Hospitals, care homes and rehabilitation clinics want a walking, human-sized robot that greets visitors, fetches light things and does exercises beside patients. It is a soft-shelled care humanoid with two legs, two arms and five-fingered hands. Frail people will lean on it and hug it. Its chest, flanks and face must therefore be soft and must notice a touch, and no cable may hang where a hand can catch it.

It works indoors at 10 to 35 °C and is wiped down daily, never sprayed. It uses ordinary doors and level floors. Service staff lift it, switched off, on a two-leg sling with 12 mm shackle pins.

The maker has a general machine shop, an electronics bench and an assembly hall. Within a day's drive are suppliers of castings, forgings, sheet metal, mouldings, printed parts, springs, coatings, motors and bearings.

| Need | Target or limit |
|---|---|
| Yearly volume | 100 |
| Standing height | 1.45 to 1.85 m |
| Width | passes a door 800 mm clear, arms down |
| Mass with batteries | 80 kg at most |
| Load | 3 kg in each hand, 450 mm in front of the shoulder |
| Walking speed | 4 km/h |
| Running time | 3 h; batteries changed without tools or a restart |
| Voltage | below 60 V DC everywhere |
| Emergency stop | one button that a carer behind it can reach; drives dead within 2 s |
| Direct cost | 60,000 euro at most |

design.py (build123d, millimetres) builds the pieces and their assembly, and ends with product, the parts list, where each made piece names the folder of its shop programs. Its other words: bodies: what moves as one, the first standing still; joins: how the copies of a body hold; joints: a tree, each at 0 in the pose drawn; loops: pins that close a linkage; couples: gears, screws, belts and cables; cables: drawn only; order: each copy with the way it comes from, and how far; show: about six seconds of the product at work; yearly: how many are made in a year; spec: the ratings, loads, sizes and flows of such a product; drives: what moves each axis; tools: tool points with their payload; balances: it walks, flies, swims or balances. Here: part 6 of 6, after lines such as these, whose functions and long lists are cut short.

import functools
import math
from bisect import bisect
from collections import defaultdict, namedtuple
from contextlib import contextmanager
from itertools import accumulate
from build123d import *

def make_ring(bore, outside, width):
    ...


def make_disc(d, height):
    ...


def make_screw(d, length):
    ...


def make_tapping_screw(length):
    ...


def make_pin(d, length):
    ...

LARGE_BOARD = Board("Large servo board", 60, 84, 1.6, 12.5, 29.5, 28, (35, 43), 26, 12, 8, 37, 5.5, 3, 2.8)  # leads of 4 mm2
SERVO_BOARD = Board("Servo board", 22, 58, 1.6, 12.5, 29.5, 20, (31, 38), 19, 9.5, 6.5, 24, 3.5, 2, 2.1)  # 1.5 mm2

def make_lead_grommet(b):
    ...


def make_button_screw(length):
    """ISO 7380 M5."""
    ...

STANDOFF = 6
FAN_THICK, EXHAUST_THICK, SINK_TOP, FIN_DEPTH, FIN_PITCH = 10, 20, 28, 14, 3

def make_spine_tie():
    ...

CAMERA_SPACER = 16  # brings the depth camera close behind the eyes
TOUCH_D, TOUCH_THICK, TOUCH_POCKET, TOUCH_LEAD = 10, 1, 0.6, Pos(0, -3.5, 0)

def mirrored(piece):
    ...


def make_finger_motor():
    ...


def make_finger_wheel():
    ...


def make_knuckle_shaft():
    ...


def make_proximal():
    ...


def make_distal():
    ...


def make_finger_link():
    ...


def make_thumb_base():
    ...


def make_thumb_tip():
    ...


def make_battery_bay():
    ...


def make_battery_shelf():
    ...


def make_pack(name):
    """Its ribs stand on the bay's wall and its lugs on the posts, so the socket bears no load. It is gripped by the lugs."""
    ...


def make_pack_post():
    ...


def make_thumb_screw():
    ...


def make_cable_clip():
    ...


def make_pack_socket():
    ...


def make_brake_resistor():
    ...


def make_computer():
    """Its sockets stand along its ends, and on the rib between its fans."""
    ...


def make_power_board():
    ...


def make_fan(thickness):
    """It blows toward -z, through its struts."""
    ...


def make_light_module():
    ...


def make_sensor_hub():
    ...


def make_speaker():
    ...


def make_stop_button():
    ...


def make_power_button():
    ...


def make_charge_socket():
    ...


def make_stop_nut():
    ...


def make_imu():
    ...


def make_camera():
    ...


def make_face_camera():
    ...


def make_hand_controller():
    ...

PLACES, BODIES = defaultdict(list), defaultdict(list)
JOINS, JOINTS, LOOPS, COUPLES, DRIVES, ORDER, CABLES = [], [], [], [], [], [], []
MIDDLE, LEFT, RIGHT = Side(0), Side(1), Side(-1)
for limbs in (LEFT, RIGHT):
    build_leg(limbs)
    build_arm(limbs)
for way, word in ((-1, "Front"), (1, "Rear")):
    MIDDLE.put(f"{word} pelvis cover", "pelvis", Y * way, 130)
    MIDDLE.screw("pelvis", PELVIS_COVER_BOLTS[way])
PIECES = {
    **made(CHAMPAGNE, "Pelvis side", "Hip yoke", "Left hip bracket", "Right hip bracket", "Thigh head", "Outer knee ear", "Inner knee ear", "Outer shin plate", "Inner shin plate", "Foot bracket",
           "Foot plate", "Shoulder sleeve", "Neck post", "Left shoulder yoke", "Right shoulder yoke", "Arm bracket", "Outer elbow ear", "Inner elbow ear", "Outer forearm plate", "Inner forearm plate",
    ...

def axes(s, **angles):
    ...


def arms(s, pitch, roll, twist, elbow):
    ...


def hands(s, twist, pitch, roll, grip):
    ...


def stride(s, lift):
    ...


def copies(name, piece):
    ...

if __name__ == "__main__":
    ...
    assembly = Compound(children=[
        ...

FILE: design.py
        *copies("Right proximal phalanx", mirrored(make_proximal())),  # Right proximal phalanx
        *copies("Distal phalanx", make_distal()),  # Distal phalanx
        *copies("Left thumb base", make_thumb_base()),  # Left thumb base
        *copies("Right thumb base", mirrored(make_thumb_base())),  # Right thumb base
        *copies("Thumb tip", make_thumb_tip()),  # Thumb tip
        *copies("Finger link", make_finger_link()),  # Finger link
        *copies("Knuckle shaft", make_knuckle_shaft()),  # Knuckle shaft
        *copies("Finger motor", make_finger_motor()),  # Finger motor
        *copies("Finger wheel", make_finger_wheel()),  # Finger wheel
        *copies("Hand controller", make_hand_controller()),  # Hand controller
        *copies("Battery bay", make_battery_bay()),  # Battery bay
        *copies("Battery shelf", make_battery_shelf()),  # Battery shelf
        *copies("Power board", make_power_board()),  # Power board
        *copies("Large pack", make_pack("Large pack")),  # Large pack

        *copies("Small pack", make_pack("Small pack")),  # Small pack
        *copies("Pack socket", make_pack_socket()),  # Pack socket
        *copies("Computer", make_computer()),  # Computer
        *copies("Fan", make_fan(FAN_THICK)),  # Fan
        *copies("Exhaust fan", make_fan(EXHAUST_THICK)),  # Exhaust fan
        *copies("Pack post", make_pack_post()),  # Pack post
        *copies("Thumb screw", make_thumb_screw()),  # Thumb screw
        *copies("Cable clip", make_cable_clip()),  # Cable clip
        *copies("Speaker", make_speaker()),  # Speaker
        *copies("Stop button", make_stop_button()),  # Stop button
        *copies("Face camera", make_face_camera()),  # Face camera
        *copies("Stop button nut", make_stop_nut()),  # Stop button nut
        *copies("Power button", make_power_button()),  # Power button
        *copies("Charge socket", make_charge_socket()),  # Charge socket
        *copies("Panel nut", make_stop_nut()),  # Panel nut
        *copies("Inertial sensor", make_imu()),  # Inertial sensor
        *copies("Depth camera", make_camera()),  # Depth camera
        *copies("Microphone", make_disc(6, 3)),  # Microphone
        *copies("Spacer", make_ring(3.2, 6, STANDOFF)),  # Spacer
        *copies("Camera spacer", make_ring(3.2, 6, CAMERA_SPACER)),  # Camera spacer
        *copies("Touch sensor", make_disc(TOUCH_D, TOUCH_THICK)),  # Touch sensor
        *copies("Light module", make_light_module()),  # Light module
        *copies("Sensor hub", make_sensor_hub()),  # Sensor hub
        *copies("Lead grommet", make_lead_grommet(SERVO_BOARD)),  # Lead grommet
        *copies("Large lead grommet", make_lead_grommet(LARGE_BOARD)),  # Large lead grommet
        *copies("Brake resistor", make_brake_resistor()),  # Brake resistor
        *copies("Spine tie", make_spine_tie()),  # Spine tie
        *copies("Screw M1.6x12", make_screw(1.6, 12)),  # Screw M1.6x12
        *copies("Screw M2x14", make_screw(2, 14)),  # Screw M2x14
        *copies("Screw M2x16", make_screw(2, 16)),  # Screw M2x16
        *copies("Screw M2.5x6", make_screw(2.5, 6)),  # Screw M2.5x6
        *copies("Screw M2.5x8", make_screw(2.5, 8)),  # Screw M2.5x8
        *copies("Screw M2.5x10", make_screw(2.5, 10)),  # Screw M2.5x10
        *copies("Screw M2.5x14", make_screw(2.5, 14)),  # Screw M2.5x14
        *copies("Screw M2.5x20", make_screw(2.5, 20)),  # Screw M2.5x20
        *copies("Screw ST2.9x9.5", make_tapping_screw(9.5)),  # Screw ST2.9x9.5
        *copies("Screw ST2.9x13", make_tapping_screw(13)),  # Screw ST2.9x13
        *copies("Screw ST2.9x32", make_tapping_screw(32)),  # Screw ST2.9x32
        *copies("Screw M3x5", make_screw(3, 5)),  # Screw M3x5
        *copies("Screw M3x6", make_screw(3, 6)),  # Screw M3x6
        *copies("Screw M3x8", make_screw(3, 8)),  # Screw M3x8
        *copies("Screw M3x12", make_screw(3, 12)),  # Screw M3x12
        *copies("Screw M3x14", make_screw(3, 14)),  # Screw M3x14
        *copies("Screw M3x16", make_screw(3, 16)),  # Screw M3x16
        *copies("Screw M3x25", make_screw(3, 25)),  # Screw M3x25
        *copies("Screw M4x6", make_screw(4, 6)),  # Screw M4x6
        *copies("Screw M4x8", make_screw(4, 8)),  # Screw M4x8
        *copies("Screw M4x10", make_screw(4, 10)),  # Screw M4x10
        *copies("Screw M4x12", make_screw(4, 12)),  # Screw M4x12
        *copies("Screw M4x14", make_screw(4, 14)),  # Screw M4x14
        *copies("Screw M4x20", make_screw(4, 20)),  # Screw M4x20
        *copies("Screw M4x25", make_screw(4, 25)),  # Screw M4x25
        *copies("Screw M5x12", make_screw(5, 12)),  # Screw M5x12
        *copies("Screw M5x14", make_screw(5, 14)),  # Screw M5x14
        *copies("Screw M5x16", make_screw(5, 16)),  # Screw M5x16
        *copies("Screw M5x20", make_screw(5, 20)),  # Screw M5x20
        *copies("Screw M5x25", make_screw(5, 25)),  # Screw M5x25
        *copies("Screw M5x30", make_screw(5, 30)),  # Screw M5x30
        *copies("Screw M6x12", make_screw(6, 12)),  # Screw M6x12
        *copies("Screw M6x16", make_screw(6, 16)),  # Screw M6x16
        *copies("Screw M6x20", make_screw(6, 20)),  # Screw M6x20
        *copies("Screw M6x30", make_screw(6, 30)),  # Screw M6x30
        *copies("Screw M6x35", make_screw(6, 35)),  # Screw M6x35
        *copies("Button screw M5x8", make_button_screw(8)),  # Button screw M5x8
        *copies("Button screw M5x12", make_button_screw(12)),  # Button screw M5x12
        *copies("Pin 2x5", make_pin(2, 5)),  # Pin 2x5
        *copies("Pin 2x8", make_pin(2, 8)),  # Pin 2x8
        *copies("Pin 2.5x14", make_pin(2.5, 14)),  # Pin 2.5x14
        *copies("Pin 2.5x16", make_pin(2.5, 16)),  # Pin 2.5x16
        *copies("Pin 3x6", make_pin(3, 6)),  # Pin 3x6
        *copies("Pin 3x16", make_pin(3, 16)),  # Pin 3x16
        *copies("Pin 4x8", make_pin(4, 8)),  # Pin 4x8
        *copies("Pin 4x20", make_pin(4, 20)),  # Pin 4x20
        *copies("Pin 5x10", make_pin(5, 10)),  # Pin 5x10
        *copies("Pin 5x16", make_pin(5, 16)),  # Pin 5x16
        *copies("Pin 5x24", make_pin(5, 24)),  # Pin 5x24
        *copies("Pin 6x10", make_pin(6, 10)),  # Pin 6x10
        *copies("Pin 6x12", make_pin(6, 12)),  # Pin 6x12
        *copies("Pin 6x16", make_pin(6, 16)),  # Pin 6x16
        *copies("Pin 6x20", make_pin(6, 20)),  # Pin 6x20
        *copies("Pin 8x20", make_pin(8, 20)),  # Pin 8x20
        *copies("Pin 8x40", make_pin(8, 40)),  # Pin 8x40
        *copies("Pin 12x22", make_pin(12, 22)),  # Pin 12x22
    ])

product = {
    "name": "Soft-shelled care humanoid",
    "yearly": 100,
    "pieces": PIECES,
    "bodies": {"pelvis": BODIES["pelvis"], **BODIES},
    "joins": JOINS,
    "joints": JOINTS,
    "loops": LOOPS,
    "couples": COUPLES,
    "drives": DRIVES,
    "tools": [{"on": f"{s.word.capitalize()}palm-1", "at": s.point("hand", (-20, 0, -85)), "payload_kg": 3} for s in (LEFT, RIGHT)],
    "balances": True,
    # Supply: two packs of 46.8 V, joined by ideal diodes on the power board; 20 A rated, 60 A peak. The computer switches the small pack in; over 14 A a breaker takes it off, and the large one carries all.
    #   Each pack reports its voltage, current and temperature by CAN, and the board gives the computer both voltages. They are swapped one at a time behind the door:
    #   the computer frees a pack when the other can carry the robot, and while the large one is out it stands still and keeps the drives under 12 A.
    #   In place they are charged from the socket on the right flank, 54.6 V, 8 A, each through a fuse and a diode; the small pack takes 2.5 A at most.
    # Drive rail, 46.8 V: through two stop switches in series and one fuse each to six branches (legs 40 A, waist 15 A, arms 10 A, neck 3 A).
    #   Each branch is a sleeved bus of loose cores with supply and data that runs from servo board to servo board through the hollow shafts.
    #   Each servo board feeds its own stator, reads the rotor's ring with two Hall sensors and the output's ring with a nonius decoder. No joint has a brake.
    #   Motor current at peak torque, and what its board bears: large 58 and hip 30 of 60 A, medium 21 and small 13 of 22 A, mini and fore 4.9 of 5 A.
    #   The arm's branch ends at the hand controller, which makes 12 V, 3 A for six finger motors, and reads their encoders.
    #   The diodes let no braking energy into the packs: over 57.5 V a chopper on the power board leads it into two brake resistors, which take 3 kW.
    #   The chopper lives on the drive rail itself, which has a clamp diode too.
    # Logic rail, 12 V, 5 A, from the power board's converter, which has its own diodes from the packs, a fuse of 3 A and a clamp: computer, exhaust fans, chest lights.
    #   The computer feeds its own two fans. The power button, on the left flank, starts the converter, which then holds itself on. Held for 2 s while the robot runs,
    #   it asks the computer to sit the robot down, disarm the drives and end that hold; the converter stays on as long as the drive rail is live.
    # Sensor rail, 5 V, 2 A, from the computer: torso touch chains, and the head's hub with cameras, microphones and touch chains.
    #   The speaker hangs on the computer's amplifier, and the inertial sensor on the waist yaw drive's servo board.
    # Each contact of the stop button opens one stop switch, after a delay of 1 s in which the computer lets the robot sink into a crouch. The computer reads both
    #   contacts and both switches, and has to arm the switches: the drives stay dead while it is off, and after a stop until it is told to start again.
    "cables": CABLES,
    "order": ORDER,
    "show": [
        {"move": {**arms(RIGHT, -35, 25, 0, 60), **hands(RIGHT, 0, 0, 0, 10), **axes(MIDDLE, head_yaw=0)}, "seconds": 1.2},
        {"move": {**arms(LEFT, -35, 22, 0, 75), **arms(RIGHT, -35, 22, 0, 75), **hands(LEFT, 70, 0, -10, 5), **hands(RIGHT, 70, 0, -10, 5), **axes(MIDDLE, waist_pitch=20, head_pitch=15)}, "seconds": 1.2},
        {"move": {**arms(LEFT, -50, 25, 8, 85), **arms(RIGHT, -50, 25, 8, 85), **hands(LEFT, 70, 15, 15, 50), **hands(RIGHT, 70, 15, 15, 50),
                  **axes(MIDDLE, waist_yaw=45, waist_roll=6, waist_pitch=0, head_yaw=35, head_pitch=-8)}, "seconds": 1.4},
        {"move": {**stride(LEFT, 1), **axes(MIDDLE, waist_yaw=0, waist_roll=-5, head_yaw=0, head_pitch=0)}, "seconds": 1},
        {"move": {**stride(LEFT, 0), **stride(RIGHT, 1), **axes(MIDDLE, waist_roll=5)}, "seconds": 1},
        {"move": {**stride(RIGHT, 0), **arms(RIGHT, -75, 50, 0, 80), **hands(RIGHT, 40, 0, 0, 8)}, "seconds": 1},
        {"move": {drive["joint"]: 0 for drive in DRIVES}, "seconds": 1.2},
    ],
    "spec": {"grams": 71000, "volts": 46.8, "watts": 936, "run_hours": 3},
}
